Councils and contractors who keep road banks, dams and ditch sides need to cut grass where nobody can safely walk behind a machine. They want a radio-controlled tracked slope mower, worked by one person standing clear of the bank. It travels on a small trailer, passes garden gates and works in rain, dust and wet grass from -5 to 40 °C, far from mains power. If it breaks down, two people must be able to push it away with everything dead. Stones must stay under the machine. Any on-board electrics run at 24 V, because the depots have 24 V chargers. We expect to sell 500 a year.

| Need | Target or limit |
|---|---|
| Width / length / height, transmitter parked on top | 1,050 / 1,000 / 750 mm at most |
| Mass, ready to work | 170 kg at most |
| Cutting width | 550 mm |
| Cutting height, set by radio | at least 30 to 130 mm, full travel within 15 s |
| Banks, up, down and across, at every cutting height | 45° |
| Speed | at least 3 km/h |
| Peak pull of each track | 1,300 N |
| Mean ground pressure | 10 kPa at most |
| Torque at the cutter in thick growth | 12 N m |
| Cutter tip speed | 95 m/s at most |
| Cutter at rest after a stop | within 7 s |
| Stop button or lost radio | drives stop, machine holds on 45° |
| Work away from mains | 4 h, refuelling allowed |
| Thrown objects | test of ISO 5395 |

## Design

**What the bank asks**

I set out to design to 140 kg, but my tally of the groups comes to 154 kg, so I check loads at 154: a weight of 1,511 N. On 45° the pull down the slope is 1,511 x sin 45° = 1,068 N, or 534 N a track. The other hard numbers are the 550 mm cut, which sets the width, and four hours without mains.

A battery machine comes first to mind. Cutting and travel at about 2.5 kW for 4 h is 10 kWh, or 67 kg of cells at 150 Wh/kg. Engine, generator and two small batteries weigh about 26 kg. The swap would bring the mower to some 195 kg before a blade motor is added, so it loses. I take a 224 cc, 3.9 kW vertical-shaft petrol engine.

**The engine rides on the deck**

With the engine on the frame, the blade drive would have to follow the deck through its whole height range. I put the engine on the deck instead and bolt the blade to its crankshaft. At 2,800 rpm the tips run at π x 0.55 x 46.7 = 81 m/s. The price is that the lift carries about 45 kg.

A mechanical track drive would have the same trouble in reverse, so the tracks are electric. An XPZ belt from a 90 mm to a 70 mm pulley turns a 28 V, 1 kW generator at 3,600 rpm. Two 12 V, 12 Ah batteries in series cover the peaks.

The lift could be four slides, but grass and grit pack into slides. I use four cranks on bronze bushes. Their 190 mm arms carry the deck as a parallelogram, and a cross tube ties the front pair together. The deck goes from 20 to 150 mm of cut and drifts 76 mm fore and aft. The worst load comes on a 45° bank at the lowest cut: 441 N x 188 mm = 83 N m. The actuators then have a lever of 54.5 mm, so they share 1,520 N, 760 N each against a rating of 1,500. A bump that doubles this passes the rating, so the maker must confirm what they hold. They use 50 mm of stroke at 5 mm/s, which takes 10 s.

**Width, from the blade outwards**

The blade's tip is at 275 mm, with 8 mm of clearance and a 3 mm skirt: 286 mm from the centre line. The frame's legs begin at 285. The skirts therefore bulge only beside the blade and draw in to 250 mm at the ends. The tracks begin at 312 mm. At 150 mm wide they bring the machine to 924 mm. With the front idler wound fully back, 645 mm of track lies on the ground, and the pressure is 1,511 / (2 x 0.15 x 0.645) = 7.8 kPa. A 120 mm track would give 9.8, too near the limit of 10.

**Track drives**

Ten teeth at a pitch of 60 mm move the mower 600 mm a turn, an effective radius of 95.5 mm. The climb asks 534 N x 0.0955 = 51 N m a side, and rolling resistance, taken as a tenth of the normal load, adds 5. A 600 W, 3,000 rpm motor gives 1.9 N m. Through 32.7:1 at 90% that is 56 N m at 92 rpm, or 3.3 km/h, so there is nothing in hand for a long climb: the motors' heat there has to be measured and may call for larger ones. A turn on the spot adds about 22 N m at a friction of 0.7. The peak of 125 N m, set by the driver's 70 A, covers it.

At that peak the hub's 6 mm key presses on its keyway with 12,500 N / (2.5 x 32) = 156 MPa, about half of what C45 yields at. The sprocket overhangs the gearbox, so the outer output bearing sees about 1,300 x 86.5 / 33 = 3.4 kN, before the track's own tension is added. A 25 x 47 bearing stands roughly 6.5 kN at rest. That tension and the bearing's life are still to be worked out.

Each motor has a spring-applied brake of 3.2 N m, which holds 105 N m at the sprocket. A lever on the generator cover lifts both brakes by cable for pushing. It must be held, and springs back.

**Frame and running gear**

Two 25 x 50 x 2.5 tubes carry everything. From them 8 mm plates reach down, and short 60 x 40 tubes join these to the folded track beams. My worst case is one front idler carrying its whole side, doubled by a bump: 1,511 N. With that idler fully forward, the overhang raises this to 1,908 N at the front leg. Over 98 mm that is 187 N m on a section of 100 x 8, or 175 MPa. The rear plate is wider, and just above its 60 x 40 tube it comes to 167 MPa under the rear idler. The drive's own pull comes on top. At 1,300 N the taut run of track, which rises at 46° from the rear idler or in reverse at 23° from the front one, adds about 104 MPa at the rear plate or 60 at the front leg. That makes 271 and 235, too much for S235, so rear plates and front legs are S355, which yields at 355. Side force across a bank and weld fatigue have yet to be added to these sums.

The nylon wheels are 130 mm across and run on sealed 6204 bearings. Their two rims roll outside the track's guide horns. The M16 axle bolts clamp spacers against the inner rings. Full preload for an 8.8 bolt would crush the inner spacer, so the torque is limited to give about 30 kN. The front axle sits in a yoke with 30 mm of travel, pushed by a nut that a spanner reaches from the side.

**Guards and deck**

A steel wall stands 15 mm behind the blade's circle, with 21 chain strands behind it and a slit rubber flap in front. Three 40 x 4 ribs stiffen the 4 mm deck plate. I estimate its first natural frequency at 77 Hz, above the engine's 47, still to be tested. The blade is 42CrMo4, 60 x 5. Half of it, with its wing, pulls about 9.7 kN at speed, or 39 MPa across the centre hole.

**Making it**

At 500 a year I cut sheet and plate by laser, fold it, saw tube and bar, turn the round parts and weld. Folds therefore have inside radii near the sheet thickness, and the deck is plate with welded skirts, not a pressing. Engine, generator, gearmotors, actuators, tracks, bearings, belt and electrics, except the control board, are bought.

**Wiring and stops**

Most of the electrics sit in a box at the rear, under a sloping lid with a foam gasket; two drains in its floor let dew out. Motor leads leave in conduit at its front corners. Actuator and lamp leads run inside the two arched rails that carry the hood. A slack loom between two clips follows the deck. The stop button or a lost radio link drops one relay: the contactor opens, the brakes close and the ignition is earthed. Releasing the button starts nothing.

**Assembly and service**

The frame is welded and coated first, then gets wheels, gearmotors, tracks, cranks and the control box. The deck is completed on a bench, and the hoisted frame is lowered over it and pinned. Batteries, lid and canopy follow. Eight bolts from below free the canopy for engine work, once the throttle and the leads in the rails are undone.

**Against the brief**

The steel spikes I ask for below are not in the model that follows, and they hold up its release.

- Width: met, 924 mm of 1,050. Length: met, 909 mm of 1,000 at the lowest cut, where the deck's nose reaches farthest forward. Height: met, 659 mm of 750 at the highest cut.
- Mass: not certain yet. My tally of 154 kg is 16 under the limit, but with a 190 cc engine's mass and no spikes; to be weighed fuelled.
- Cutting width: met, 550 mm. Height: met, 20 to 150 mm in 10 s, against 30 to 130 in 15.
- 45° banks: missed in every direction, for want of grip. At rest, tipping is not the limit. With the deck fully up I estimate the centre of mass 307 mm ahead of the rear idlers and 257 mm up, and 307 / 257 gives 50° nose first. Box first it stands to 53°, across the slope to about 60°. The brakes closing on a descent cut the first two angles; by how much has to be calculated and tried. The rear idlers sit far back for this: 74 mm further forward, on tracks two links shorter, the mower would tip nose first at 42.8°. Grip falls short in every direction: 45° asks a friction of 1.0, and my 0.7 slides at 35°. The tracks need steel spikes, which make turning harder. Their number and length, their hold in the rubber and the torque they ask in a turn have to be worked out and tried on a bank. Grip and engine lubrication at 45° are to be tested.
- Speed: met, 3.3 km/h against 3. Pull: not shown. At the sprocket 125 / 0.0955 = 1,309 N is under 1% above the 1,300 asked, on a guessed gear efficiency, so the driver needs more peak current; on the ground, grip gives out sooner. Ground pressure: met, 7.8 kPa.
- Cutter torque: in doubt, even with the charge off. Belt and idling generator still drag, for which I allow 1 N m, so the crankshaft must peak at 12 + 1 = 13 N m. A 190 cc engine peaks at about 12. At the same torque per litre, 224 cc gives 12 x 224 / 190 = 14 N m and leaves 13 for the cutter. That is 8% in hand on guesses: to be measured, with a larger engine if it falls short. A fully loaded generator takes about 4 and would leave only 10. The control board therefore reads the engine's speed from the ignition lead and, when it sags below 2,600 rpm, switches the regulator off for half a minute. I have drawn the engine with the outline and the 14 kg of a 190 cc one, so both are to be checked against its maker's data.
- Tip speed: met, 81 m/s against 95. Run-down: to be tested. There is no blade brake, and I expect about 5 s.
- Stop and hold: missed in every direction, as the tracks slide. The brakes themselves hold 105 N m against 51; grip is to be tested. Pushing when dead: to be tested. The lever frees both brakes, but the motors still turn with the tracks.
- Four hours: to be tested. A full climb draws 62 A and the generator gives 36, so the batteries cover it for less than half an hour. In thick growth, with the charge off, 12 Ah at 62 A lasts under 12 minutes. I still have to work out the day's mean current; above the generator's own mean, which those pauses in charging pull below 36 A, generator and batteries must grow.
- 24 V: met for the supply; the control board makes its own 5 V for receiver and processor. Thrown objects, weather sealing and work from -5 to 40 °C: to be tested.
- 500 a year: these processes suit it, but machine hours and cost are yet to be reckoned.

design.py (build123d, millimetres) builds the pieces and their assembly, and ends with product, the parts list, where each made piece names the folder of its shop programs. Its other words: bodies: what moves as one, the first standing still; joins: how the copies of a body hold; joints: a tree, each at 0 in the pose drawn; stops: copies that meet at the end of a range; loops: pins that close a linkage; couples: gears, screws, belts and cables; rolls: how it runs on the floor; cables: drawn only; order: each copy with the way it comes from, and how far; show: about six seconds of the product at work; along: threaded on before the wire is fixed; yearly: how many are made in a year; spec: the ratings, loads, sizes and flows of such a product; drives: what moves each axis; tools: tool points with their payload. Part 1 of 4:

FILE: design.py
"""Radio-controlled tracked slope mower: petrol engine, 550 mm blade, two electric track drives, electric deck lift."""
from math import acos, asin, atan2, cos, degrees, hypot, radians, sin, tan

from build123d import *

# x to the right, y forward from the lid's rear edge, z up. Of a pair, copy 1 is the left one.
SIDES = (-1, 1)
SHEET, SKIRT_T, PLATE, LUG_T, HEAVY = 2, 3, 4, 6, 8

# Frame
TUBE_W, TUBE_H, TUBE_WALL, TUBE_R = 25, 50, 2.5, 4
FRAME_IN, FRAME_TOP = 260, 308
FRAME_OUT, FRAME_X = FRAME_IN + TUBE_W, FRAME_IN + TUBE_W / 2
FRAME_Z = FRAME_TOP - TUBE_H / 2
FRAME_REAR, FRAME_FRONT = 60, 880
BEARER_YS = (FRAME_REAR + TUBE_W / 2, 147.5)  # under the box
NOSE_W, NOSE_H, NOSE_Z = 110, 30, 278
CRUSH_D, CRUSH_BORE, CRUSH_L, CRUSH_HOLE = 14, 9, 50, 14.5  # welded sleeves that keep the bolts from crushing the tubes
SLEEVE_D, SLEEVE_WALL, SLEEVE_L, SLEEVE_HOLE = 18, 2.5, TUBE_W + 5, 18.25
LEG_Y, LEG_W, LEG_LOW = 665, 100, 73
OUTRIGGER_W, OUTRIGGER_H, OUTRIGGER_WALL, OUTRIGGER_R, OUTRIGGER_Z = 60, 40, 3, 5, 103

# Running gear: rubber track 150 x 60 x 32
TRACK_X, TRACK_W, LINKS, LINK_PITCH = 387, 150, 32, 60
CARCASS, TREAD_H, HORN_H, HORN_GAP, HORN_W = 16, 12, 18, 23, 12
TREAD_X, TREAD_PHASE, SIPES, SIPE_PITCH = 42, 8, 5, 10
TREAD = [(-30, 4), (-20, 4), (-12, 0), (2, 6), (6, 16), (16, 16), (18, 7), (30, 6)]
WHEEL_D, WHEEL_W, WHEEL_BORE, WHEEL_RELIEF = 130, 72, 30, 40
WAIST_D, WAIST_W, RIM_CHAMFER = 88, 50, 1.5  # two rims run on the carcass, and the horns pass between them
AXLE_Z = WHEEL_D / 2 + CARCASS + TREAD_H
WHEEL_YS = (88, 430, 755)  # the rear idlers stand far back, so that the mower doesn't tip on a bank
SPROCKET_Y, SPROCKET_Z, TEETH, ROOT_R, TOOTH_H, SPROCKET_T = 292, 272, 10, 87.5, 11, 16
BEARING_BORE, BEARING_D, BEARING_W, RING_D, WHEEL_PRESS = 20, 47, 14, 28.6, 0.2  # bearing 6204, still tight in warm nylon
BEAM_W, BEAM_TOP, BEAM_END_R, BEAM_WEB = 116, 48, 32, (166, 665)
BEAM_IN = BEAM_W - 2 * PLATE
ROLLER_GAP, SPANNER_WINDOW = (WHEEL_W + 4, 112), (20, -22)  # the window's inner edge and sill give 60 degrees of swing
TENSION = (-22, 8)
AXLE_D, AXLE_L, AXLE_HOLE, STUD_HOLE = 16, 150, 16.5, 16.25
YOKE_T, YOKE_W, YOKE_H, YOKE_REACH, YOKE_NOSE = 5, BEAM_IN - 1, 45, 77, 22
BULKHEAD_Y, NUT_ROOM, STUD_D, STUD_L, STUD_THREAD = 608, 20, 16, 103, 80
SPACER_D, SPACER_BORE, SPIGOT_D, SPIGOT_L, SPACER_CHAMFER = 28, 21, BEARING_BORE - 0.05, 10, 0.5
END_PLAY = 0.25  # at each end of a wheel's stack, until the axle bolt is tightened
AXLE_SPACER_L, YOKE_SPACER_L = (BEAM_IN - WHEEL_W) / 2 - END_PLAY, (YOKE_W - WHEEL_W) / 2 - YOKE_T - END_PLAY
HUB_D, HUB_L, HUB_FLANGE_D, HUB_FLANGE_T, HUB_PILOT_L, HUB_PCD = 40, 40, 90, 10, 11, 66
HUB_X = TRACK_X - SPROCKET_T / 2 + HUB_PILOT_L - HUB_L

# Gearmotor: spur gears of 11 : 60 (module 1) and 12 : 72 (module 1.5)
GEAR_X = FRAME_OUT + HEAVY
MOTOR_D, MOTOR_OFFSET, LAY_OFFSET, MOTOR_ANGLE = 100, 98.5, 63, 104
FIRST_STAGE, SECOND_STAGE = 60 / 11, 72 / 12
DRUM_R, LOBE_T, EAR_R, EAR_T, EAR_ANGLES = 78, 13, 90, 8, (-165, -60, 60, 165)
BRAKE_D, BRAKE_FACE, BRAKE_LEAF, BRAKE_GAP, BRAKE_BACK = 71, -91, 2.5, 0.3, -107  # spring-applied, 3.2 N m, inside the end cap
RELEASE_Z, RELEASE_T, RELEASE_L, RELEASE_SWING = -101, 3, 70, 5  # its hand release, under the motor
OUTPUT_D = 20
HUB_KEYWAY, CRANKSHAFT_KEYWAY, GENERATOR_KEYWAY = (6, 2.8), (8, 3.3), (5, 2.3)  # DIN 6885 width and depth
OUTRIGGER_L = TRACK_X - BEAM_W / 2 - GEAR_X

# Rails and hood
RAIL, RAIL_WALL, RAIL_CORNER, RAIL_X = 30, 1.5, 3, 291
ARCH_R, ARCH_Y, ARCH_TOP, ARCH_FROM, ARCH_TO, ARCH_LEADS = 900, 355, 550, -10, 31.5, (48, 66)
RAIL_CABLE_ANGLES, THROTTLE_ANGLE = (-9, 22), -2
POST_YS, FOOT_L, FOOT_PITCH = (173, 838), 80, 54
FOOT_HOLES = [(FRAME_X - RAIL_X, k * FOOT_PITCH / 2) for k in SIDES]
HOOD_W, HOOD_FROM, HOOD_LEAD, HOOD_FLANGE, HOOD_FRONT = 2 * RAIL_X - RAIL, 17, 18, 25, 886
SLOT_W, SLOT_PITCH = 6, 15
SLOT_ROWS = ((132, 7, 20.6, 50), (60, 8, 27.3, 55), (30, 4, 33.6, 36))  # first x, slots a side, angle on the arch, length
LAMP_X, LAMP_Z, WINDOW, LAMP_BOLT_Y, LAMP_PITCH = 152, 308, (126, 62), 826, 70

# Lift
PIVOT_YS, CRANK_X = (467, 740), 249
ARM, ARM_DROP, LEVER, LEVER_LEAN, TIE, TIE_LEAN = 190, 13, 63.5, 9, 98, 14
CRANK_HUB_R, CRANK_EYE_R, PIN_HOLE = 22, 13, 10
CROSS_D, CROSS_WALL, CROSS_HOLE, EAR_X = 22, 2, 22.4, 291.5
CROSS_L = 2 * EAR_X + LUG_T + 6
BUSH_D, BUSH_FLANGE_D, BUSH_FLANGE_T, BUSH_L, BUSH_BORE, BUSH_PLAY = 18, 26, 6.5, 15.5, 12.2, 0.08
PIN_D, PIN_HEAD_D, PIN_HEAD_T, PIN_GROOVE_D, PIN_GROOVE_W, PIN_TIP = 9.9, 16, 3, 8, 1.05, 3.5
PIN_SLENDER, PIN_CENTRE = 4 * PIN_D, 2.5  # a longer pin has a centre hole so deep
LINK_GRIP, ACTUATOR_GRIP, CRANK_GRIP = 22.6, 26.6, 56.5
LINK_SPACER = (18, 11, 7)
ROD_D, ROD_THREAD, CLEVIS_SLOT, CLEVIS_L, CLEVIS_W = 10, 35, 40, 60, 20  # DIN 71752 G 10 x 40
ROD_L = PIVOT_YS[1] - PIVOT_YS[0] - 2 * (CLEVIS_SLOT + 2)
ACTUATOR_X, ACTUATOR_Y, ACTUATOR_Z, ACTUATOR_LUG_GAP = 278, 535, 335, 14
CUT_HEIGHT, CUT_RANGE = 130, (20, 150)

# Deck, about the blade's axis on its top face
BLADE_Y, DECK_TOP = 450, 205
DECK_HALF, BULGE_HALF, BULGE_L, BULGE_ANGLE = 250, 286, 77, 30  # room for the 550 blade
DECK_REAR, DECK_KNEE, DECK_NOSE, DECK_SLOPE, DECK_LIP, SKIRT_H = -345, 325, 370, 20, 36, 85
SKIRT_HEEL = (45, 60)  # behind the rear wall the skirts are cut back to clear the ground
DECK_IN, REAR_WALL_Y = DECK_HALF - SKIRT_T, -290  # the wall closes the blade's chamber to 10 below the edge
RIB_H, RIB_X, RIB_Y = 40, 110, 125  # flat bars that keep the deck's first mode above the engine's speed
DECK_LUG_X = CRANK_X - HEAVY / 2 - 8 - LUG_T / 2
ENGINE_PCD, ENGINE_ANGLES, CRANKSHAFT_D, SHAFT_SHOULDER, SHAFT_END = 203, (90, 210, 330), 25, -7, -63
GENERATOR_Y, GENERATOR_BOLTS, GENERATOR_FOOT, GENERATOR_SHAFT = -180, (76, 124), 12, 17
BELT_TAKE_UP = (-10, 14)  # the generator slides back to tension the belt and forward to free it
EARTH_AT, EARTH_FACE, LUG_TURNS, LUG_PALM, LUG_REACH = (-60, 48), 96, (-20, -70), 2, 26  # the tapped boss on the crankcase's left
BELT_Z, ENGINE_PULLEY_D, GENERATOR_PULLEY_D = -21, 90, 70  # datum diameters, XPZ section
PULLEY_RIM, GROOVE_W, GROOVE_DEPTH, BELT_H = 16, 9.7, 11, 8  # ISO 4183 SPZ
GROOVE_ANGLES = {ENGINE_PULLEY_D: 38, GENERATOR_PULLEY_D: 34}
ENGINE_PULLEY_HUB, GENERATOR_PULLEY_HUB = (45, 28), (34, 22)
BLADE_D, BLADE_W, BLADE_T, EDGE_L, EDGE_ANGLE, WING_L, WING_W, WING_ANGLE = 550, 60, 5, 120, 30, 90, 28, 30
BLADE_Z, BLADE_TIP, EDGE_LAND = CUT_HEIGHT - DECK_TOP, (BLADE_D ** 2 - BLADE_W ** 2) ** 0.5 / 2, 0.5
ADAPTER_D, ADAPTER_FLANGE_D, ADAPTER_FLANGE_T, DRIVE_PIN_X, DRIVE_PIN_D = 45, 84, 10, 32, 8
ADAPTER_L = SHAFT_SHOULDER - ENGINE_PULLEY_HUB[1] - BLADE_Z - BLADE_T
SHIELD_HALF, SHIELD_FLANGE, SHIELD_DEPTH, SHIELD_ENDS = 54, 24, 38, (-265, 62)
SHIELD_SCREWS = [(s * (SHIELD_HALF + 14), y) for s in SIDES for y in (-200, 48)]
COVER_HALF, COVER_H, COVER_ENDS, COVER_FOOT, COVER_LAP = 129, 240, (-258, -142), 26, 30
COVER_SCREWS = [(s * (COVER_HALF + 15), y) for s in SIDES for y in (COVER_ENDS[0] + 18, COVER_ENDS[1] - 18)]
REGULATOR_AT, REGULATOR_PITCH = (-203, 172), 70  # inside the cover's left wall
FREEWHEEL_Y, FREEWHEEL_Z, FREEWHEEL_PITCH, FREEWHEEL_LEAN, FREEWHEEL_SWING = -199, 216, 44, 14, 25
PULL_R, PULL_STOP, PULL_ZS = 14, -48, (23, 16)  # where the left and the right brake's cables leave the lever
FLAP_W, FLAP_T, FLAP_H, FLAP_FINGERS, STRIP_H, FLAP_BOLTS, FLAP_PITCH = 496, 4, 59, 7, 20, 8, 66
FLAP_SLIT, FLAP_SLIT_L = 4, 35
CHAINS, CHAIN_LINKS, CHAIN_PITCH, CHAIN_ROD_D, CHAIN_Y = 21, 5, 23.5, 6, -318  # the rear wall keeps the strands from the blade
CHAIN_Z, CHAIN_SLOT, CHAIN_EAR_R = CHAIN_ROD_D / 2, (17, 5), 10  # the rod lies on the deck, and each top link stands in a slot of its own
CHAIN_ROD_L, CHAIN_ROD_THREAD = 2 * DECK_HALF + 20, 16

# Control box
BOX_HALF, BOX_FRONT, BOX_FRONT_TOP, BOX_LEAN, BOX_BOLT_X = 255, 165, 488, 5, 241
LID_Z, LID_SLOPE, LID_L, LID_FLANGE, LID_GAP, GASKET_T, LID_OPEN = 448, 15.5, 171, 20, 2.5, 3, 100
HINGE_S, HINGE_N, HINGE_HOLE = 168, 9, 6.4  # along the lid and above it
FRICTION_WASHER, DISC_SPRING = (14, 6.4, 0.5), (12.5, 6.2, 0.7)
BOX_IN, FLOOR_Z = BOX_HALF - SHEET, FRAME_TOP + SHEET
LID_HALF = BOX_IN - 0.5
LIP_W, LEDGE_W, BAND_W, GASKET_W, GUTTER = 16, 16.5, 14, 6, 6.5  # the gasket's seat at rear, sides and front; outside it a gutter falls to the rear
LID_RIB_S, LID_RIB_L, LID_RIB_H, LID_RIB_T = 142, 460, 15, 5  # a flat bar under the lid holds its front edge down on the gasket between the hinges
RIVET_HOLE = 3.3
PANEL_HOLE, METER_HOLE, ROCKER_HOLE = 22.3, (58.5, 28.5), (13.5, 30)
STOP_AT, AERIAL_AT, SELECTOR_AT, METER_AT, ROCKER_AT = (55, 45), (129, 45), (129, 101), (55, 101), (-42, 99)
LATCH_X, KEEPER_RIVETS, LATCH_RIVETS, HASP_PIVOT = 149, [(-8, -9), (8, -9)], [(0, -58), (0, -68)], (-47, 4)
SOCKET_AT, SOCKET_HOLE, SOCKET_PITCH = (70, -82), 30, 38
GROMMET_HOLE, GROMMET_BORE = 20, 16
MOTOR_CONDUIT, RAIL_CONDUIT, POWER_LEAD, THIN_LEAD, TWIN_PITCH = 11, 8, 7, 3, 8  # the box's grommets are bored to grip these
FRONT_GROMMETS = {"left rail": (-236, 350), "left motor": (-224, 450), "starter": (-181, 428), "charge": (-149, 428), "right motor": (236, 342), "right rail": (236, 372)}
CLINCH = {5: (8.7, 2, 6.4), 6: (11, 4, 8.7)}  # self-clinching nuts: across, high, hole
WELD_NUT = (14, 6.5, 10.5)  # DIN 929 M8, for the bolts that come up through the bearers: across flats, high, hole
CLIP_BORE, CLIP_W, CLIP_REACH, WALL_CLIP_AT, DECK_CLIP_AT = 16, 15, 19, (-184, 345), (-152, 150)  # P-clips at both ends of the deck's loom
BATTERY, BATTERY_XS, BATTERY_Y, STRAP_W, STRAP_FOOT, STRAP_LIP = (151, 98, 95), (-135, 16), 108, 30, 22, 20  # 12 V 12 Ah
PAD_T, PAD_H = 3, 12  # foam between strap and batteries
STRAP_TOP = BATTERY[2] + PAD_T + SHEET
STRAP_HALF = (BATTERY_XS[1] - BATTERY_XS[0] + BATTERY[0]) / 2 + PAD_T + SHEET
STRAP_X = sum(BATTERY_XS) / 2
STRAP_SCREWS = [(STRAP_X + s * (STRAP_HALF + 14), BATTERY_Y) for s in SIDES]
SWITCHGEAR_Y, SWITCHGEAR_XS, SWITCHGEAR_PITCH = 40, (-200, -127, -54, 19), 60
CONTACTOR_X, SOLENOID_X, FUSE_X, SMALL_FUSE_X = SWITCHGEAR_XS
FUSE_WAYS = (-9, 9)  # the main and the charging fuse lie side by side
DRAINS = [(s * 244, 30) for s in SIDES]
DRIVER_AT, DRIVER_BOLTS = (172, 420), (100, 60)
RECEIVER, RECEIVER_AT, RECEIVER_PITCH = (44, 14, 12), (154, 475), 29
BOARD, BOARD_HOLES, BOARD_AT, BOARD_LIFT = (108, 100, 1.6), (98, 90), (176, 75), 8
# The board's sockets differ in kind or in their number of ways; only a left and a right one are alike, and wired alike
PLUGS = {"supply": (-32, 42), "lid": (-4, 42), "engine": (26, 42), "left rail": (-16, 28), "right rail": (5, 28), "left brake": (22, 28), "right brake": (35, 28),
         "receiver": (-26, -43), "driver": (24, -43)}

# Hexagons: across flats, head, nut, lock nut. Flange heads: across, rim, height, pitch. Pan heads: across, height. Washers: bore, outside, thickness.
HEX = {3: (5.5, 2, 2.4, 4), 4: (7, 2.8, 3.2, 5), 5: (8, 3.5, 4.7, 6.2), 6: (10, 4, 5.2, 7), 8: (13, 5.3, 6.8, 9.2), 10: (16, 6.4, 8.4, 11.4),
       12: (18, 7.5, 10.8, 14.4), 16: (24, 10, 14.8, 19.6)}
FLANGE = {5: (11.8, 1, 5.4, 0.8), 6: (14.2, 1.1, 6.6, 1), 8: (18, 1.2, 8.1, 1.25)}
PAN = {3: (5.6, 2.4), 4: (8, 3.1), 6: (12, 4.6)}
WASHER = {6: (6.4, 12, 1.6), 8: (8.4, 16, 1.6), 10: (10.5, 20, 2), 12: (13, 24, 2.5), 16: (17, 30, 3)}
UP, DOWN, AHEAD, BACK = (0, 0, 1), (0, 0, -1), (0, 1, 0), (0, -1, 0)


# ---------------------------------------------------------------- Drawing aids

def polar(r, angle, about=(0, 0)):
    return (about[0] + r * cos(radians(angle)), about[1] + r * sin(radians(angle)))


def grid(w, h, about=(0, 0)):
    return [(about[0] + a * w / 2, about[1] + b * h / 2) for a in SIDES for b in SIDES]


def row(count, pitch):
    return [(k - (count - 1) / 2) * pitch for k in range(count)]


def meet(p, a, q, b):
    """Where the line through p at angle a crosses the line through q at angle b."""
    return polar(((q[0] - p[0]) * sin(radians(b)) - (q[1] - p[1]) * cos(radians(b))) / sin(radians(b - a)), a, p)


def facing(point, way):
    """A place whose z axis points along way."""
    return Location(Plane(point, x_dir=(0, 1, 0) if abs(way[0]) > 0.9 else (1, 0, 0), z_dir=way))


def upright(x, y, z, turn=0):
    """The place of a plate that stands fore and aft: its x is forward and its y up."""
    return facing((x, y, z), (1, 0, 0)) * Rot(0, 0, turn)


def outward(side, x, y, z):
    return facing((side * x, y, z), (side, 0, 0))


def inward(side, x, y, z):
    return facing((side * x, y, z), (-side, 0, 0))


def around(*circles):
    """The face that a band encloses round circles (x, y, r), listed anticlockwise."""
    pairs = list(zip(circles, circles[1:] + circles[:1]))
    leave = [degrees(atan2(b[1] - a[1], b[0] - a[0]) - acos((a[2] - b[2]) / hypot(b[0] - a[0], b[1] - a[1]))) for a, b in pairs]
    with BuildSketch(mode=Mode.PRIVATE) as sketch:
        with BuildLine():
            for (a, b), first, last in zip(pairs, leave, leave[1:] + leave[:1]):
                Line(polar(a[2], first, a), polar(b[2], first, b))
                CenterArc(b[:2], b[2], first, (last - first) % 360)
        make_face()
    return sketch.sketch


def folded(points, t, radii=None):
    """The section of a folded sheet that lies to the left of points; inside radii are t unless given."""
    ways = [degrees(atan2(b[1] - a[1], b[0] - a[0])) for a, b in zip(points, points[1:])]
    turns = [(b - a + 180) % 360 - 180 for a, b in zip(ways, ways[1:])]
    radii = radii or [t] * len(turns)
    other = [polar(t / cos(radians(turn / 2)), way + 90 + turn / 2, p) for p, way, turn in zip(points, ways[:1] + ways, [0, *turns, 0])]
    with BuildSketch(mode=Mode.PRIVATE) as sketch:
        with BuildLine():
            for line, outer in ((points, 1), (other, -1)):
                last = line[0]
                for corner, way, turn, inside in zip(line[1:], ways, turns, radii):
                    r = inside + t * (turn * outer > 0)
                    start, end = (polar(k * r * tan(radians(abs(turn) / 2)), a, corner) for k, a in ((-1, way), (1, way + turn)))
                    Line(last, start)
                    TangentArc(start, end, tangent=polar(1, way))
                    last = end
                Line(last, line[-1])
            Line(points[0], other[0])
            Line(points[-1], other[-1])
        make_face()
    return sketch.sketch


def outline(points, r=0):
    """A polygon with its corners rounded."""
    clockwise = sum(a[0] * b[1] - a[1] * b[0] for a, b in zip(points, points[1:] + points[:1])) < 0
    with BuildSketch(mode=Mode.PRIVATE) as sketch:
        Polygon(*(points[::-1] if clockwise else points), align=None)
        if r:
            fillet(sketch.vertices(), r)
    return sketch.sketch


def oblong(w, h, r):
    return outline([(-w / 2, -h / 2), (w / 2, -h / 2), (w / 2, h / 2), (-w / 2, h / 2)], r)


def both_sides(half):
    """The corners of a shape that is symmetric about x = 0, from those of its right half."""
    return half + [(-x, y) for x, y in half[::-1] if x]


def tube_section(w, h, wall, r):
    with BuildSketch(mode=Mode.PRIVATE) as sketch:
        RectangleRounded(w, h, r)
        RectangleRounded(w - 2 * wall, h - 2 * wall, r - wall, mode=Mode.SUBTRACT)
    return sketch.sketch


def disc(d, z0, z1, at=(0, 0), mode=Mode.ADD, on=Plane.XY):
    """Adds a round boss to the part being built, or cuts a round hole."""
    extrude(on * Pos(at[0], at[1], z0) * Face(Wire.make_circle(d / 2)), z1 - z0, dir=on.z_dir, mode=mode)


def holes(d, places, on=Plane.XY, span=(-20, 20)):
    extrude([on * Pos(p[0], p[1], span[0]) * Face(Wire.make_circle(d / 2)) for p in places], span[1] - span[0], dir=on.z_dir, mode=Mode.SUBTRACT)


def block(xs, ys, zs, r=0, mode=Mode.ADD, on=Plane.XY):
    """Adds or cuts a block between these limits, its upright edges rounded."""
    extrude(on * Pos(0, 0, zs[0]) * outline([(xs[0], ys[0]), (xs[1], ys[0]), (xs[1], ys[1]), (xs[0], ys[1])], r), zs[1] - zs[0], dir=on.z_dir, mode=mode)


def slots(length, width, places, angle=0, on=Plane.XY, span=(-20, 20)):
    ends = [(*polar(k * (length - width) / 2, angle), width / 2) for k in SIDES]
    slot = around(*ends).face()
    extrude([on * Pos(p[0], p[1], span[0]) * slot for p in places], span[1] - span[0], dir=on.z_dir, mode=Mode.SUBTRACT)


def turned(profile, mode=Mode.ADD):
    """Revolves (radius, z) corners about z."""
    revolve(Plane.XZ * outline(profile), Axis.Z, mode=mode)


def wire(points, d, r, mode=Mode.ADD):
    """Adds a round wire along points, bent to radius r."""
    with BuildLine(mode=Mode.PRIVATE) as line:
        FilletPolyline(*points, radius=r) if len(points) > 2 else Line(*points)
    way = Vector(points[1]) - Vector(points[0])
    sweep(Face(Wire.make_circle(d / 2, Plane(points[0], z_dir=way))), line.wire(), mode=mode)


def arc_slot(r, d, start, swing, z0, z1):
    """Cuts the groove in which a lever's stop pin runs."""
    with BuildSketch(mode=Mode.PRIVATE) as sketch:
        SlotArc(Edge.make_circle(r, start_angle=start, end_angle=start + swing), d)
    extrude(Pos(0, 0, z0) * sketch.sketch, z1 - z0, dir=UP, mode=Mode.SUBTRACT)


def arch(angle, below=0):
    """A point (y, z) of the rails' top face, or so far below it."""
    return polar(ARCH_R - below, 90 - angle, (ARCH_Y, ARCH_TOP - ARCH_R))


def arch_ends(below=0):
    return [polar(-ARCH_LEADS[0], -ARCH_FROM, arch(ARCH_FROM, below)), polar(ARCH_LEADS[1], -ARCH_TO, arch(ARCH_TO, below))]


def on_arch(x, angle, below=0):
    return Location((x, *arch(angle, below)), (-angle, 0, 0))


# ---------------------------------------------------------------- Places that follow from the sizes

DECK = Pos(0, BLADE_Y, DECK_TOP)
LID = Location((0, 0, LID_Z), (LID_SLOPE, 0, 0))
LID_REAR = Location((0, 0, LID_Z), (90 + BOX_LEAN, 0, 0))
BOX_REAR = LID_REAR * Pos(0, 0, -SHEET - LID_GAP)
HINGE = polar(HINGE_N, LID_SLOPE + 90, polar(HINGE_S, LID_SLOPE, (0, LID_Z)))
WALL_POINT = polar(SHEET + LID_GAP, BOX_LEAN, (0, LID_Z))
WALL_TOP = meet(WALL_POINT, 90 + BOX_LEAN, polar(SHEET + GASKET_T, LID_SLOPE - 90, (0, LID_Z)), LID_SLOPE)
WALL_FOOT = meet(WALL_POINT, 90 + BOX_LEAN, (0, FRAME_TOP), 0)
SEAL = Location((0, *WALL_TOP), (LID_SLOPE, 0, 0))
SEAL_L = (BOX_FRONT - SHEET - WALL_TOP[0]) / cos(radians(LID_SLOPE)) - SHEET * tan(radians(LID_SLOPE))
MOTOR_AT = polar(MOTOR_OFFSET, MOTOR_ANGLE, (SPROCKET_Y, SPROCKET_Z))
LAY_AT = polar(LAY_OFFSET, MOTOR_ANGLE, (SPROCKET_Y, SPROCKET_Z))
GEAR_SCREWS = [polar(EAR_R, MOTOR_ANGLE + a) for a in EAR_ANGLES]
ARM_END, LEVER_END, TIE_END = polar(ARM, 180 + ARM_DROP), polar(LEVER, 90 - LEVER_LEAN), polar(TIE, 90 - TIE_LEAN)
DECK_PINS = [(y + ARM_END[0], FRAME_Z + ARM_END[1]) for y in PIVOT_YS]
ROD_PINS = [(y + LEVER_END[0], FRAME_Z + LEVER_END[1]) for y in PIVOT_YS]
CROSS_AT = (PIVOT_YS[1] + TIE_END[0], FRAME_Z + TIE_END[1])
ACTUATOR_L = hypot(ROD_PINS[1][0] - ACTUATOR_Y, ROD_PINS[1][1] - ACTUATOR_Z)
ACTUATOR_TILT = degrees(atan2(ROD_PINS[1][1] - ACTUATOR_Z, ROD_PINS[1][0] - ACTUATOR_Y))
CRANK_RANGE = [degrees(asin((CUT_HEIGHT - cut - ARM_END[1]) / ARM)) - ARM_DROP for cut in CUT_RANGE]
STROKE = [int(10 * (hypot(*polar(LEVER, 90 - LEVER_LEAN + a, (PIVOT_YS[1] - ACTUATOR_Y, FRAME_Z - ACTUATOR_Z))) - ACTUATOR_L)) / 10 for a in CRANK_RANGE]
HUB_BOLTS = [polar(HUB_PCD / 2, 45 + 90 * k) for k in range(4)]
NOSE_TOP = -(DECK_NOSE - DECK_KNEE) * tan(radians(DECK_SLOPE))
FLAP_BOLT_Z = NOSE_TOP - DECK_LIP + STRIP_H / 2 + 2
ENGINE_BOLTS = [polar(ENGINE_PCD / 2, a) for a in ENGINE_ANGLES]
BULGE_RUN = (BULGE_HALF - DECK_HALF) / tan(radians(BULGE_ANGLE))
DECK_SIDE = [(DECK_HALF, DECK_REAR), (DECK_HALF, -BULGE_L - BULGE_RUN), (BULGE_HALF, -BULGE_L), (BULGE_HALF, BULGE_L), (DECK_HALF, BULGE_L + BULGE_RUN)]
RIB_HALF = BULGE_HALF - (RIB_Y - BULGE_L) * tan(radians(BULGE_ANGLE)) - SKIRT_T / cos(radians(BULGE_ANGLE))
LONG_RIB_L = RIB_Y - PLATE / 2 - REAR_WALL_Y
FOOT_BOLT_YS = [y + k * FOOT_PITCH / 2 for y in POST_YS for k in SIDES]
SWITCHGEAR_SCREWS = [(x + k * SWITCHGEAR_PITCH / 2, SWITCHGEAR_Y) for x in SWITCHGEAR_XS for k in SIDES]
WALL_SCREWS = grid(*DRIVER_BOLTS, DRIVER_AT)
RECEIVER_SCREWS = [(RECEIVER_AT[0] + k * RECEIVER_PITCH / 2, RECEIVER_AT[1]) for k in SIDES]
REGULATOR_SCREWS = [(REGULATOR_AT[0] + k * REGULATOR_PITCH / 2, REGULATOR_AT[1]) for k in SIDES]
TAP_RELIEF = (SPROCKET_Y + GEAR_SCREWS[2][0] - FRAME_REAR, SPROCKET_Z + GEAR_SCREWS[2][1] - FRAME_Z)  # in the side tube, behind one gearbox screw
LAMP_BOLTS = [(s * LAMP_X + k * LAMP_PITCH / 2, LAMP_BOLT_Y) for s in SIDES for k in SIDES]


def post_height(k):
    """From the foot to the rail's underside, on the post's middle line."""
    return meet(arch_ends(RAIL)[k], -(ARCH_FROM, ARCH_TO)[k], (POST_YS[k], 0), 90)[1] - FRAME_TOP - HEAVY


def track_wheels(grow):
    return [(WHEEL_YS[0], AXLE_Z, WHEEL_D / 2 + grow), (WHEEL_YS[2], AXLE_Z, WHEEL_D / 2 + grow), (SPROCKET_Y, SPROCKET_Z, ROOT_R + grow)]


def track_stations(shift):
    """One place a link on the track's cord line: x across, y along, z outward."""
    path = around(*track_wheels(CARCASS / 2)).face().outer_wire()
    places = []
    for k in range(LINKS):
        u = (k + shift + TREAD_PHASE / LINK_PITCH) / LINKS % 1
        p, way = path.position_at(u), path.tangent_at(u)
        places.append(Location(Plane((0, p.X, p.Y), x_dir=(1, 0, 0), z_dir=(0, way.Y, -way.X))))
    return places


# ---------------------------------------------------------------- Frame

def sleeved_holes(places):
    """For an M8 bolt through a frame tube; its sleeve goes in from below, bears on the top wall and is welded to the bottom one."""
    holes(9, places, span=(0, TUBE_H))
    holes(CRUSH_HOLE, places, span=(-TUBE_H, 0))


def make_side_tube():
    with BuildPart() as part:
        extrude(Plane.XZ * tube_section(TUBE_W, TUBE_H, TUBE_WALL, TUBE_R), FRAME_FRONT - FRAME_REAR, dir=AHEAD)
        holes(SLEEVE_HOLE, [(y - FRAME_REAR, 0) for y in PIVOT_YS], Plane.YZ)
        holes(9, [TAP_RELIEF], Plane.YZ)
        sleeved_holes([(0, y - FRAME_REAR) for y in FOOT_BOLT_YS])
    return part.part


def make_box_bearer():
    with BuildPart() as part:
        extrude(Plane.YZ * tube_section(TUBE_W, TUBE_H, TUBE_WALL, TUBE_R), FRAME_IN, both=True)
        sleeved_holes([(s * BOX_BOLT_X, 0) for s in SIDES])
    return part.part


def make_nose_channel():
    with BuildPart() as part:
        extrude(Plane.YZ * folded([(0, 0), (0, NOSE_H), (-NOSE_W, NOSE_H), (-NOSE_W, 0)], SKIRT_T), FRAME_IN, both=True)
        holes(6.6, [(x, y - FRAME_FRONT) for x, y in LAMP_BOLTS], span=(0, NOSE_H))
    return part.part


def ring(d, bore, length):
    with BuildPart() as part:
        disc(d, 0, length)
        disc(bore, 0, length, mode=Mode.SUBTRACT)
    return part.part


def make_pivot_sleeve():
    return ring(SLEEVE_D, SLEEVE_D - 2 * SLEEVE_WALL, SLEEVE_L)


def make_crush_sleeve():
    return ring(CRUSH_D, CRUSH_BORE, CRUSH_L)


def make_motor_plate():
    """About the sprocket's axis. It carries the gearmotor and reaches down to the track beam."""
    top, low = FRAME_TOP - SPROCKET_Z, LEG_LOW - SPROCKET_Z
    with BuildPart() as part:
        extrude(outline([(-58, low), (58, low), (58, -25), (82, -5), (82, 78), (48, 78), (14, top), (-102, top), (-102, -20)], 8), HEAVY / 2, both=True)
        holes(8, GEAR_SCREWS)  # M8
        holes(10, [(0, OUTRIGGER_Z - SPROCKET_Z)])  # vent
    return part.part


def make_front_leg():
    with BuildPart() as part:
        block((-LEG_W / 2, LEG_W / 2), (LEG_LOW, FRAME_TOP - TUBE_R), (-HEAVY / 2, HEAVY / 2), 6)
        holes(10, [(0, OUTRIGGER_Z)])  # vent
    return part.part


def make_outrigger():
    with BuildPart() as part:
        extrude(tube_section(OUTRIGGER_W, OUTRIGGER_H, OUTRIGGER_WALL, OUTRIGGER_R), OUTRIGGER_L)
    return part.part


def actuator_lug(depth):
    with BuildPart() as part:
        with BuildSketch():
            add(around((0, 0, 11), (0, -10, 11)))
            add(outline([(-11, -8), (-24, -depth), (11, -depth), (11, -8)]))
        extrude(amount=LUG_T / 2, both=True)
        holes(PIN_HOLE, [(0, 0)])
    return part.part


def make_inner_lug():
    return actuator_lug(ACTUATOR_Z - FRAME_TOP)


def make_outer_lug():
    return actuator_lug(ACTUATOR_Z - FRAME_Z + 10)


# ---------------------------------------------------------------- Running gear

def make_track_beam():
    """An inverted channel; its origin is on the line of the axles."""
    half, r, front = BEAM_W / 2, BEAM_END_R, WHEEL_YS[2] + TENSION[1]
    with BuildPart() as part:
        extrude(Plane.XZ * folded([(half, -r), (half, BEAM_TOP), (-half, BEAM_TOP), (-half, -r)], PLATE), front + r, dir=AHEAD)
        with BuildSketch(Plane.YZ):
            add(around((WHEEL_YS[0], 0, r), (front, 0, r)))
            add(outline([(BEAM_WEB[0], 0), (BEAM_WEB[1], 0), (BEAM_WEB[1], BEAM_TOP), (BEAM_WEB[0], BEAM_TOP)]))
        extrude(amount=BEAM_W, both=True, mode=Mode.INTERSECT)
        holes(AXLE_HOLE, [(y, 0) for y in WHEEL_YS[:2]], Plane.YZ, (-BEAM_W, BEAM_W))
        slots(TENSION[1] - TENSION[0] + AXLE_HOLE, AXLE_HOLE, [(WHEEL_YS[2] + sum(TENSION) / 2, 0)], 0, Plane.YZ, (-BEAM_W, BEAM_W))
        block((-ROLLER_GAP[0] / 2, ROLLER_GAP[0] / 2), (WHEEL_YS[1] - ROLLER_GAP[1] / 2, WHEEL_YS[1] + ROLLER_GAP[1] / 2), (0, BEAM_TOP), 6, Mode.SUBTRACT)  # the middle roller stands through
        for s in SIDES:  # a spanner's window in each flange, so that one beam serves both sides
            block((BULKHEAD_Y + HEAVY / 2 + 1, BULKHEAD_Y + HEAVY / 2 + NUT_ROOM - 1), (SPANNER_WINDOW[1], 2 * BEAM_TOP), sorted((s * SPANNER_WINDOW[0], s * BEAM_W)), 4, Mode.SUBTRACT, Plane.YZ)
    return part.part


def make_bulkhead():
    half, top = BEAM_IN / 2 - 0.3, BEAM_TOP - PLATE
    with BuildPart() as part:
        extrude(outline(both_sides([(half, -26), (half, top - 6), (half - 6, top)])), HEAVY / 2, both=True)
        holes(STUD_D + 1, [(0, 0)])
    return part.part


def make_yoke():
    """Flat bar bent to a U, about the front axle."""
    half = YOKE_W / 2
    with BuildPart() as part:
        extrude(folded([(-half, YOKE_NOSE), (-half, -YOKE_REACH), (half, -YOKE_REACH), (half, YOKE_NOSE)], YOKE_T), YOKE_H / 2, both=True)
        holes(AXLE_HOLE, [(0, 0)], Plane.YZ, (-YOKE_W, YOKE_W))
        holes(STUD_HOLE, [(0, 0)], Plane.XZ.offset(YOKE_REACH))
    return part.part


def make_tension_stud():
    with BuildPart() as part:
        disc(STUD_D, 0, STUD_L)
        chamfer(part.edges().filter_by(GeomType.CIRCLE), 1)
    return part.part


def make_wheel():
    """The relief under each bearing clears its inner ring; the narrow bore between them centres the spacer."""
    seat, r, w, c = (BEARING_D - WHEEL_PRESS) / 2, WHEEL_D / 2, WHEEL_W / 2, RIM_CHAMFER
    floor = w - BEARING_W
    half = [(WHEEL_BORE / 2, floor - 1), (WHEEL_RELIEF / 2, floor - 1), (WHEEL_RELIEF / 2, floor), (seat, floor), (seat, w - 0.5), (seat + 0.5, w),
            (r - c, w), (r, w - c), (r, WAIST_W / 2 + c), (r - c, WAIST_W / 2), (WAIST_D / 2, WAIST_W / 2)]
    with BuildPart() as part:
        turned(half + [(x, -z) for x, z in half[::-1]])
    return part.part


def make_bearing_spacer():
    return ring(SPACER_D, SPACER_BORE, WHEEL_W - 2 * BEARING_W)


def spigot_spacer(length):
    """Its shoulder lies on the bearing's inner ring at z = 0, and its spigot plugs into it."""
    bore, r, spigot, c = AXLE_HOLE / 2, SPACER_D / 2, SPIGOT_D / 2, SPACER_CHAMFER
    with BuildPart() as part:
        turned([(bore, -SPIGOT_L), (spigot - c, -SPIGOT_L), (spigot, c - SPIGOT_L), (spigot, 0), (r, 0), (r, length - 2 * c), (r - 2 * c, length), (bore, length)])
    return part.part


def make_axle_spacer():
    return spigot_spacer(AXLE_SPACER_L)


def make_yoke_spacer():
    return spigot_spacer(YOKE_SPACER_L)


def make_sprocket():
    tip = ROOT_R + TOOTH_H
    with BuildPart() as part:
        with BuildSketch():
            Circle(ROOT_R)
            with PolarLocations(0, TEETH):
                add(outline([(ROOT_R - 12, -19), (tip, -7), (tip, 7), (ROOT_R - 12, 19)], 4))
            fillet([v for v in vertices() if abs(hypot(v.X, v.Y) - ROOT_R) < 0.01], 6)
        extrude(amount=SPROCKET_T / 2, both=True)
        holes(HUB_D + 0.4, [(0, 0)])
        holes(9, HUB_BOLTS)
        holes(26, [polar(62, 360 * k / TEETH) for k in range(TEETH)])
    return part.part


def keyway(bore, width, depth, z0, z1):
    """A DIN 6885 keyway along +x."""
    block((0, bore / 2 + depth), (-width / 2, width / 2), (z0, z1), mode=Mode.SUBTRACT)


def make_sprocket_hub():
    r, bore, face, rim = HUB_D / 2, OUTPUT_D / 2, HUB_L - HUB_PILOT_L, HUB_FLANGE_D / 2
    with BuildPart() as part:
        turned([(bore + 0.5, 0), (r - 1, 0), (r, 1), (r, face - HUB_FLANGE_T), (rim, face - HUB_FLANGE_T), (rim, face), (r, face),
                (r, HUB_L - 1), (r - 1, HUB_L), (bore, HUB_L), (bore, 0.5)])
        keyway(OUTPUT_D, *HUB_KEYWAY, 0, HUB_L)
        holes(8, HUB_BOLTS, span=(0, HUB_L))  # M8
    return part.part


# ---------------------------------------------------------------- Rails and hood

def make_rail():
    start, end = arch_ends(RAIL / 2)
    with BuildPart() as part:
        with BuildLine(Plane.YZ) as path:
            Line(start, arch(ARCH_FROM, RAIL / 2))
            ThreePointArc(arch(ARCH_FROM, RAIL / 2), arch(0, RAIL / 2), arch(ARCH_TO, RAIL / 2))
            Line(arch(ARCH_TO, RAIL / 2), end)
        first = Plane((0, *start), x_dir=(1, 0, 0), z_dir=(0, *polar(1, -ARCH_FROM)))
        sweep(first * tube_section(RAIL, RAIL, RAIL_WALL, RAIL_CORNER), path.wire())
        for angle in RAIL_CABLE_ANGLES:
            holes(GROMMET_HOLE, [(0, 0)], Plane(on_arch(0, angle, RAIL)), (-5, 5))
        holes(6.6, [arch(THROTTLE_ANGLE, RAIL / 2)], Plane.YZ)
    return part.part


def post(k):
    with BuildPart() as part:
        extrude(tube_section(RAIL, RAIL, RAIL_WALL, RAIL_CORNER), post_height(k) + RAIL)
        split(bisect_by=Plane(Location((0, 0, post_height(k)), (-(ARCH_FROM, ARCH_TO)[k], 0, 0))), keep=Keep.BOTTOM)
    return part.part


def make_rear_post():
    return post(0)


def make_front_post():
    return post(1)


def make_post_foot():
    """About its post; the bolts lie toward -x."""
    with BuildPart() as part:
        block((FRAME_IN - RAIL_X, RAIL / 2), (-FOOT_L / 2, FOOT_L / 2), (0, HEAVY), 6)
        holes(8, FOOT_HOLES)  # M8, tapped after welding
        holes(10, [(0, 0)])  # vent and drain
    return part.part


def make_rail_cap():
    with BuildPart() as part:
        block((-RAIL / 2, RAIL / 2), (-RAIL / 2, RAIL / 2), (0, SHEET), RAIL_CORNER)
    return part.part


def make_hood():
    edge = polar(-HOOD_LEAD, -HOOD_FROM, arch(HOOD_FROM))
    crown = meet(arch(HOOD_FROM), -HOOD_FROM, arch(ARCH_TO), -ARCH_TO)
    brow = meet(arch(ARCH_TO), -ARCH_TO, (HOOD_FRONT, 0), 90)
    section = folded([(HOOD_FRONT, NOSE_Z - NOSE_H), brow, crown, edge, polar(HOOD_FLANGE, -90 - HOOD_FROM, edge)], SHEET, [SHEET, ARCH_R - SHEET, SHEET])
    with BuildPart() as part:
        extrude(Plane.YZ * section, HOOD_W / 2, both=True)
        for first, count, angle, length in SLOT_ROWS:
            face = on_arch(0, min(angle, ARCH_TO)) * Pos(0, ARCH_R * radians(max(angle - ARCH_TO, 0)), 0)
            slots(length, SLOT_W, [(s * (first + k * SLOT_PITCH), 0) for s in SIDES for k in range(count)], 90, Plane(face), (-5, 5))
        for x in (-LAMP_X, LAMP_X):
            block((x - WINDOW[0] / 2, x + WINDOW[0] / 2), (LAMP_Z - WINDOW[1] / 2, LAMP_Z + WINDOW[1] / 2), (-5, 5), 8, Mode.SUBTRACT, Plane.XZ.offset(-HOOD_FRONT))
    return part.part


# ---------------------------------------------------------------- Lift

def crank(top, top_r):
    with BuildPart() as part:
        with BuildSketch():
            add(around((0, 0, CRANK_HUB_R), (*ARM_END, CRANK_EYE_R)))
            add(around((0, 0, CRANK_HUB_R), (*top, top_r)))
            fillet(vertices().sort_by_distance((-CRANK_HUB_R, CRANK_HUB_R))[0], 12)
        extrude(amount=HEAVY / 2, both=True)
        holes(BUSH_D, [(0, 0)])
        holes(PIN_HOLE, [ARM_END, LEVER_END])
        if top == TIE_END:
            holes(CROSS_HOLE, [TIE_END])
    return part.part


def make_rear_crank():
    return crank(LEVER_END, CRANK_EYE_R)


def make_front_crank():
    return crank(TIE_END, 20)


def make_crank_ear():
    with BuildPart() as part:
        extrude(around((*LEVER_END, CRANK_EYE_R), (*TIE_END, 17)), LUG_T / 2, both=True)
        holes(PIN_HOLE, [LEVER_END])
        holes(CROSS_HOLE, [TIE_END])
    return part.part


def make_cross_tube():
    return ring(CROSS_D, CROSS_D - 2 * CROSS_WALL, CROSS_L)


def make_pivot_bush():
    r = (BUSH_D - BUSH_PLAY) / 2
    with BuildPart() as part:
        turned([(BUSH_BORE / 2, 0), (BUSH_FLANGE_D / 2, 0), (BUSH_FLANGE_D / 2, BUSH_FLANGE_T), (r, BUSH_FLANGE_T), (r, BUSH_L - 0.5), (r - 0.5, BUSH_L), (BUSH_BORE / 2, BUSH_L)])
    return part.part


def pin(grip):
    """A headed pin from z = 0 up, grooved for a DIN 6799 clip."""
    r, head, end = PIN_D / 2, PIN_HEAD_D / 2, grip + PIN_TIP
    with BuildPart() as part:
        turned([(0, -PIN_HEAD_T), (head, -PIN_HEAD_T), (head, 0), (r, 0), (r, grip), (PIN_GROOVE_D / 2, grip), (PIN_GROOVE_D / 2, grip + PIN_GROOVE_W),
                (r, grip + PIN_GROOVE_W), (r, end - 0.8), (r - 0.8, end), (0, end)])
        if grip > PIN_SLENDER:
            turned([(0, end - PIN_CENTRE), (PIN_CENTRE * tan(radians(30)), end), (0, end)], Mode.SUBTRACT)
    return part.part


def make_link_pin():
    return pin(LINK_GRIP)


def make_actuator_pin():
    return pin(ACTUATOR_GRIP)


def make_crank_pin():
    return pin(CRANK_GRIP)


def make_link_spacer():
    return ring(*LINK_SPACER)


def rod(d, length):
    with BuildPart() as part:
        Cylinder(d / 2, length)
        chamfer(part.edges().filter_by(GeomType.CIRCLE), 0.5)
    return part.part


def make_tie_rod():
    return rod(ROD_D, ROD_L)


# ---------------------------------------------------------------- Deck

def make_deck_plate():
    section = folded([(DECK_NOSE, NOSE_TOP - DECK_LIP), (DECK_NOSE, NOSE_TOP), (DECK_KNEE, 0), (DECK_REAR, 0)], PLATE)
    with BuildPart() as part:
        extrude(Plane.YZ * section, BULGE_HALF, both=True)
        extrude(outline(both_sides(DECK_SIDE + [(DECK_HALF, DECK_NOSE + 10)]), 3), 100, both=True, mode=Mode.INTERSECT)
        holes(70, [(0, 0)])
        holes(9, ENGINE_BOLTS)
        slots(60, 44, [(0, GENERATOR_Y)], 90)
        slots(BELT_TAKE_UP[1] - BELT_TAKE_UP[0] + 12, 8.6, grid(*GENERATOR_BOLTS, (0, GENERATOR_Y + sum(BELT_TAKE_UP) / 2)), 90)  # they hold the bolts' square necks
        holes(CLINCH[6][2], SHIELD_SCREWS + COVER_SCREWS)
        holes(6.6, [(x, FLAP_BOLT_Z) for x in row(FLAP_BOLTS, FLAP_PITCH)], Plane.XZ.offset(-DECK_NOSE), (-1, PLATE + 1))
        slots(*CHAIN_SLOT, [(x, CHAIN_Y) for x in row(CHAINS, CHAIN_PITCH)], 90)
        for s in SIDES:  # for the skirts' ears
            block(sorted((s * (DECK_IN - 0.3), s * BULGE_HALF)), (CHAIN_Y - CHAIN_EAR_R - 0.3, CHAIN_Y + CHAIN_EAR_R + 0.3), (-PLATE, 0), mode=Mode.SUBTRACT)
    return part.part


def skirt(side):
    front = DECK_NOSE - PLATE - 6
    knee = DECK_KNEE - PLATE * tan(radians(DECK_SLOPE / 2)) - 1
    with BuildPart() as part:
        extrude(Pos(0, 0, -SKIRT_H) * folded(DECK_SIDE + [(DECK_HALF, front)], SKIRT_T), SKIRT_H - PLATE, dir=UP)
        extrude(Plane.YZ * outline([(knee, -PLATE), (front, -PLATE - (front - knee) * tan(radians(DECK_SLOPE))), (front, -PLATE)]), BULGE_HALF, dir=(1, 0, 0), mode=Mode.SUBTRACT)
        extrude(Plane.YZ * outline([(DECK_REAR, SKIRT_HEEL[1] - SKIRT_H), (DECK_REAR, -SKIRT_H), (DECK_REAR + SKIRT_HEEL[0], -SKIRT_H)]), BULGE_HALF, dir=(1, 0, 0), mode=Mode.SUBTRACT)
        extrude(Plane.YZ.offset(DECK_IN) * around((CHAIN_Y, CHAIN_Z, CHAIN_EAR_R), (CHAIN_Y, -2 * CHAIN_EAR_R, CHAIN_EAR_R)), SKIRT_T, dir=(1, 0, 0))
        holes(CHAIN_ROD_D + 0.6, [(CHAIN_Y, CHAIN_Z)], Plane.YZ.offset(DECK_HALF))
        if side < 0:
            mirror(about=Plane.YZ, mode=Mode.REPLACE)
    return part.part


def make_left_skirt():
    return skirt(-1)


def make_right_skirt():
    return skirt(1)


def make_rear_wall():
    with BuildPart() as part:
        block((-DECK_IN, DECK_IN), (-SKIRT_H, -PLATE), (0, SKIRT_T))
    return part.part


def make_cross_rib():
    """Its ends are mitred to the skirts."""
    mitre = PLATE / 2 * tan(radians(BULGE_ANGLE))
    with BuildPart() as part:
        extrude(outline(both_sides([(RIB_HALF + mitre, -PLATE / 2), (RIB_HALF - mitre, PLATE / 2)])), RIB_H / 2, both=True)
    return part.part


def make_long_rib():
    with BuildPart() as part:
        block((-PLATE / 2, PLATE / 2), (0, LONG_RIB_L), (-RIB_H / 2, RIB_H / 2))
    return part.part


def make_deck_lug():
    low = DECK_TOP - DECK_PINS[0][1]
    with BuildPart() as part:
        with BuildSketch():
            add(around((0, 0, 14), (-14, low - 10, 18), (14, low - 10, 18)))
            with Locations((0, low - 20)):
                Rectangle(80, 40, mode=Mode.SUBTRACT)
        extrude(amount=LUG_T / 2, both=True)
        holes(PIN_HOLE, [(0, 0)])
    return part.part


def pulley(datum, hub, bore, key):
    """For an XPZ belt; the hub's top face is z = 0."""
    r, mid, (hub_d, length) = datum / 2 + 2, BELT_Z - SHAFT_SHOULDER, hub
    root = GROOVE_W / 2 - GROOVE_DEPTH * tan(radians(GROOVE_ANGLES[datum] / 2))
    low = [(hub_d / 2, -length), (hub_d / 2, mid - PULLEY_RIM / 2)] if length > PULLEY_RIM / 2 - mid else []
    with BuildPart() as part:
        turned([(bore / 2, -length), *low, (r, mid - PULLEY_RIM / 2), (r, mid - GROOVE_W / 2), (r - GROOVE_DEPTH, mid - root), (r - GROOVE_DEPTH, mid + root),
                (r, mid + GROOVE_W / 2), (r, mid + PULLEY_RIM / 2), (hub_d / 2, mid + PULLEY_RIM / 2), (hub_d / 2, 0), (bore / 2 + 0.5, 0), (bore / 2, -0.5)])
        keyway(bore, *key, -length, 0)
    return part.part


def make_engine_pulley():
    return pulley(ENGINE_PULLEY_D, ENGINE_PULLEY_HUB, CRANKSHAFT_D, CRANKSHAFT_KEYWAY)


def make_generator_pulley():
    return pulley(GENERATOR_PULLEY_D, GENERATOR_PULLEY_HUB, GENERATOR_SHAFT, GENERATOR_KEYWAY)

def make_blade_adapter():
    bore, r, rim = CRANKSHAFT_D / 2, ADAPTER_D / 2, ADAPTER_FLANGE_D / 2
    with BuildPart() as part:
        turned([(bore, 0), (rim, 0), (rim, ADAPTER_FLANGE_T), (r, ADAPTER_FLANGE_T), (r, ADAPTER_L - 1), (r - 1, ADAPTER_L), (bore + 0.5, ADAPTER_L), (bore, ADAPTER_L - 0.5)])
        keyway(CRANKSHAFT_D, *CRANKSHAFT_KEYWAY, 0, ADAPTER_L)
        holes(DRIVE_PIN_D, [(0, s * DRIVE_PIN_X) for s in SIDES])
    return part.part


def blade(ground):
    half, tip = BLADE_W / 2, BLADE_TIP
    wing = folded([polar(WING_W, 180 - WING_ANGLE, (-half - 8, 0)), (-half - 8, 0), (0, 0)], BLADE_T, [2 * BLADE_T])
    run = (BLADE_T - EDGE_LAND) / tan(radians(EDGE_ANGLE))
    with BuildPart() as part:
        block((-half, half), (-tip, tip), (0, BLADE_T))
        for turn in (0, 180):
            extrude(Rot(0, 0, turn) * Plane.XZ.offset(8 + WING_L - tip).location * wing, WING_L, dir=(0, *polar(1, turn)))
            if ground:
                bevel = outline([(half, EDGE_LAND), (half, BLADE_T), (half - run, BLADE_T)])
                extrude(Rot(0, 0, turn) * Plane.XZ.offset(EDGE_L - tip).location * bevel, EDGE_L, dir=(0, *polar(1, turn)), mode=Mode.SUBTRACT)
        holes(9.8, [(0, 0)])
        holes(DRIVE_PIN_D + 0.3, [(0, s * DRIVE_PIN_X) for s in SIDES])
    return part.part


def make_blade():
    return blade(True)


def hat(half, height, foot):
    return folded([(half + foot, SHEET), (half, SHEET), (half, height), (-half, height), (-half, SHEET), (-half - foot, SHEET)], SHEET)


def make_belt_shield():
    """It hangs from z = 0."""
    rear, front = SHIELD_ENDS
    ends = folded([(rear - 2 * SHEET, -6), (rear - 2 * SHEET, -SHIELD_DEPTH), (front + 2 * SHEET, -SHIELD_DEPTH), (front + 2 * SHEET, -6)], SHEET)
    with BuildPart() as part:
        extrude(Plane((0, rear + SHEET, 0), x_dir=(1, 0, 0), z_dir=AHEAD) * hat(SHIELD_HALF, SHIELD_DEPTH, SHIELD_FLANGE), front - rear - 2 * SHEET, dir=AHEAD)
        extrude(Plane.YZ * ends, SHIELD_HALF - 3 * SHEET, both=True)
        holes(ADAPTER_D + 5, [(0, 0)], span=(-SHIELD_DEPTH, 0))
        holes(6.6, SHIELD_SCREWS)
    return part.part


def cover_sheet(section):
    """A sheet of the generator's cover, with its screw holes and air slots."""
    rear, front = COVER_ENDS
    extrude(Plane.XZ.offset(-rear) * folded(section, SHEET), front - rear, dir=AHEAD)
    holes(6.6, COVER_SCREWS)
    slots(90, SLOT_W, [((rear + front) / 2 + y, 95) for y in row(6, SLOT_PITCH)], 90, Plane.YZ, (-2 * COVER_HALF, 2 * COVER_HALF))


def make_generator_cover():
    """Top and right wall; the left wall laps under its short flange, since the brake can't fold so deep a U"""
    with BuildPart() as part:
        cover_sheet([(COVER_HALF + COVER_FOOT, SHEET), (COVER_HALF, SHEET), (COVER_HALF, COVER_H), (-COVER_HALF, COVER_H), (-COVER_HALF, COVER_H - COVER_LAP)])
        holes(6.6, [(FREEWHEEL_Y + k * FREEWHEEL_PITCH / 2, FREEWHEEL_Z) for k in SIDES], Plane.YZ.offset(COVER_HALF))
    return part.part


def make_cover_wall():
    with BuildPart() as part:
        cover_sheet([(SHEET - COVER_HALF, COVER_H - 3 * SHEET), (SHEET - COVER_HALF, SHEET), (-COVER_HALF - COVER_FOOT, SHEET)])
        holes(5.5, REGULATOR_SCREWS, Plane.YZ.offset(-COVER_HALF))
        holes(5, [DECK_CLIP_AT], Plane.YZ.offset(-COVER_HALF))
    return part.part


def make_front_flap():
    """About its row of bolts."""
    low = STRIP_H / 2 - FLAP_H
    with BuildPart() as part:
        block((-FLAP_W / 2, FLAP_W / 2), (low, STRIP_H / 2), (0, FLAP_T))
        slots(2 * FLAP_SLIT_L, FLAP_SLIT, [(x, low) for x in row(FLAP_FINGERS - 1, FLAP_W / FLAP_FINGERS)], 90)
        holes(6.6, [(x, 0) for x in row(FLAP_BOLTS, FLAP_PITCH)])
    return part.part


def make_clamp_strip():
    with BuildPart() as part:
        block((-FLAP_W / 2, FLAP_W / 2), (-STRIP_H / 2, STRIP_H / 2), (0, SKIRT_T), 3)
        holes(6.6, [(x, 0) for x in row(FLAP_BOLTS, FLAP_PITCH)])
    return part.part


def make_chain_rod():
    return rod(CHAIN_ROD_D, CHAIN_ROD_L)


# ---------------------------------------------------------------- Control box

def make_box_tub():
    section = folded([polar(LIP_W, LID_SLOPE, WALL_TOP), WALL_TOP, WALL_FOOT, (BOX_FRONT, FRAME_TOP), (BOX_FRONT, BOX_FRONT_TOP)], SHEET)
    floor, front, rear = Plane.XY.offset(FRAME_TOP), Plane.XZ.offset(-BOX_FRONT), Plane(BOX_REAR)
    with BuildPart() as part:
        extrude(Plane.YZ * section, BOX_IN, both=True)
        holes(WELD_NUT[2], [(s * BOX_BOLT_X, y) for s in SIDES for y in BEARER_YS], floor, (-1, 3))
        holes(CLINCH[5][2], STRAP_SCREWS + SWITCHGEAR_SCREWS, floor, (-1, 3))
        holes(6.4, DRAINS, floor, (-1, 3))
        holes(4.2, grid(*BOARD_HOLES, BOARD_AT), floor, (-1, 3))
        holes(5.5, WALL_SCREWS, front, (-1, 3))
        holes(4.5, RECEIVER_SCREWS, front, (-1, 3))
        holes(5, [WALL_CLIP_AT], front, (-1, 3))
        holes(GROMMET_HOLE, FRONT_GROMMETS.values(), front, (-1, 3))
        holes(RIVET_HOLE, [(s * LATCH_X + x, y) for s in SIDES for x, y in LATCH_RIVETS], rear, (-3, 1))
        holes(SOCKET_HOLE, [SOCKET_AT], rear, (-3, 1))
        holes(3.4, grid(SOCKET_PITCH, SOCKET_PITCH, SOCKET_AT), rear, (-3, 1))
    return part.part


def make_box_side():
    top = meet((0, LID_Z), LID_SLOPE, (BOX_FRONT, 0), 90)
    with BuildPart() as part:
        with BuildSketch():
            add(outline([WALL_FOOT, (BOX_FRONT, FRAME_TOP), top, meet((0, LID_Z), LID_SLOPE, WALL_FOOT, 90 + BOX_LEAN)], 2))
            add(around((*HINGE, 8), (HINGE[0] - 7, HINGE[1] - 22, 11)))
        extrude(amount=SHEET / 2, both=True)
        holes(HINGE_HOLE, [HINGE])
    return part.part


def make_seal_frame():
    """With the tub's rear lip it makes the gasket's seat; its top face is z = 0."""
    with BuildPart() as part:
        block((-BOX_IN, BOX_IN), (LIP_W, SEAL_L), (-SHEET, 0))
        block((LEDGE_W - BOX_IN, BOX_IN - LEDGE_W), (0, SEAL_L - BAND_W), (-SHEET, 0), 4, Mode.SUBTRACT)
    return part.part
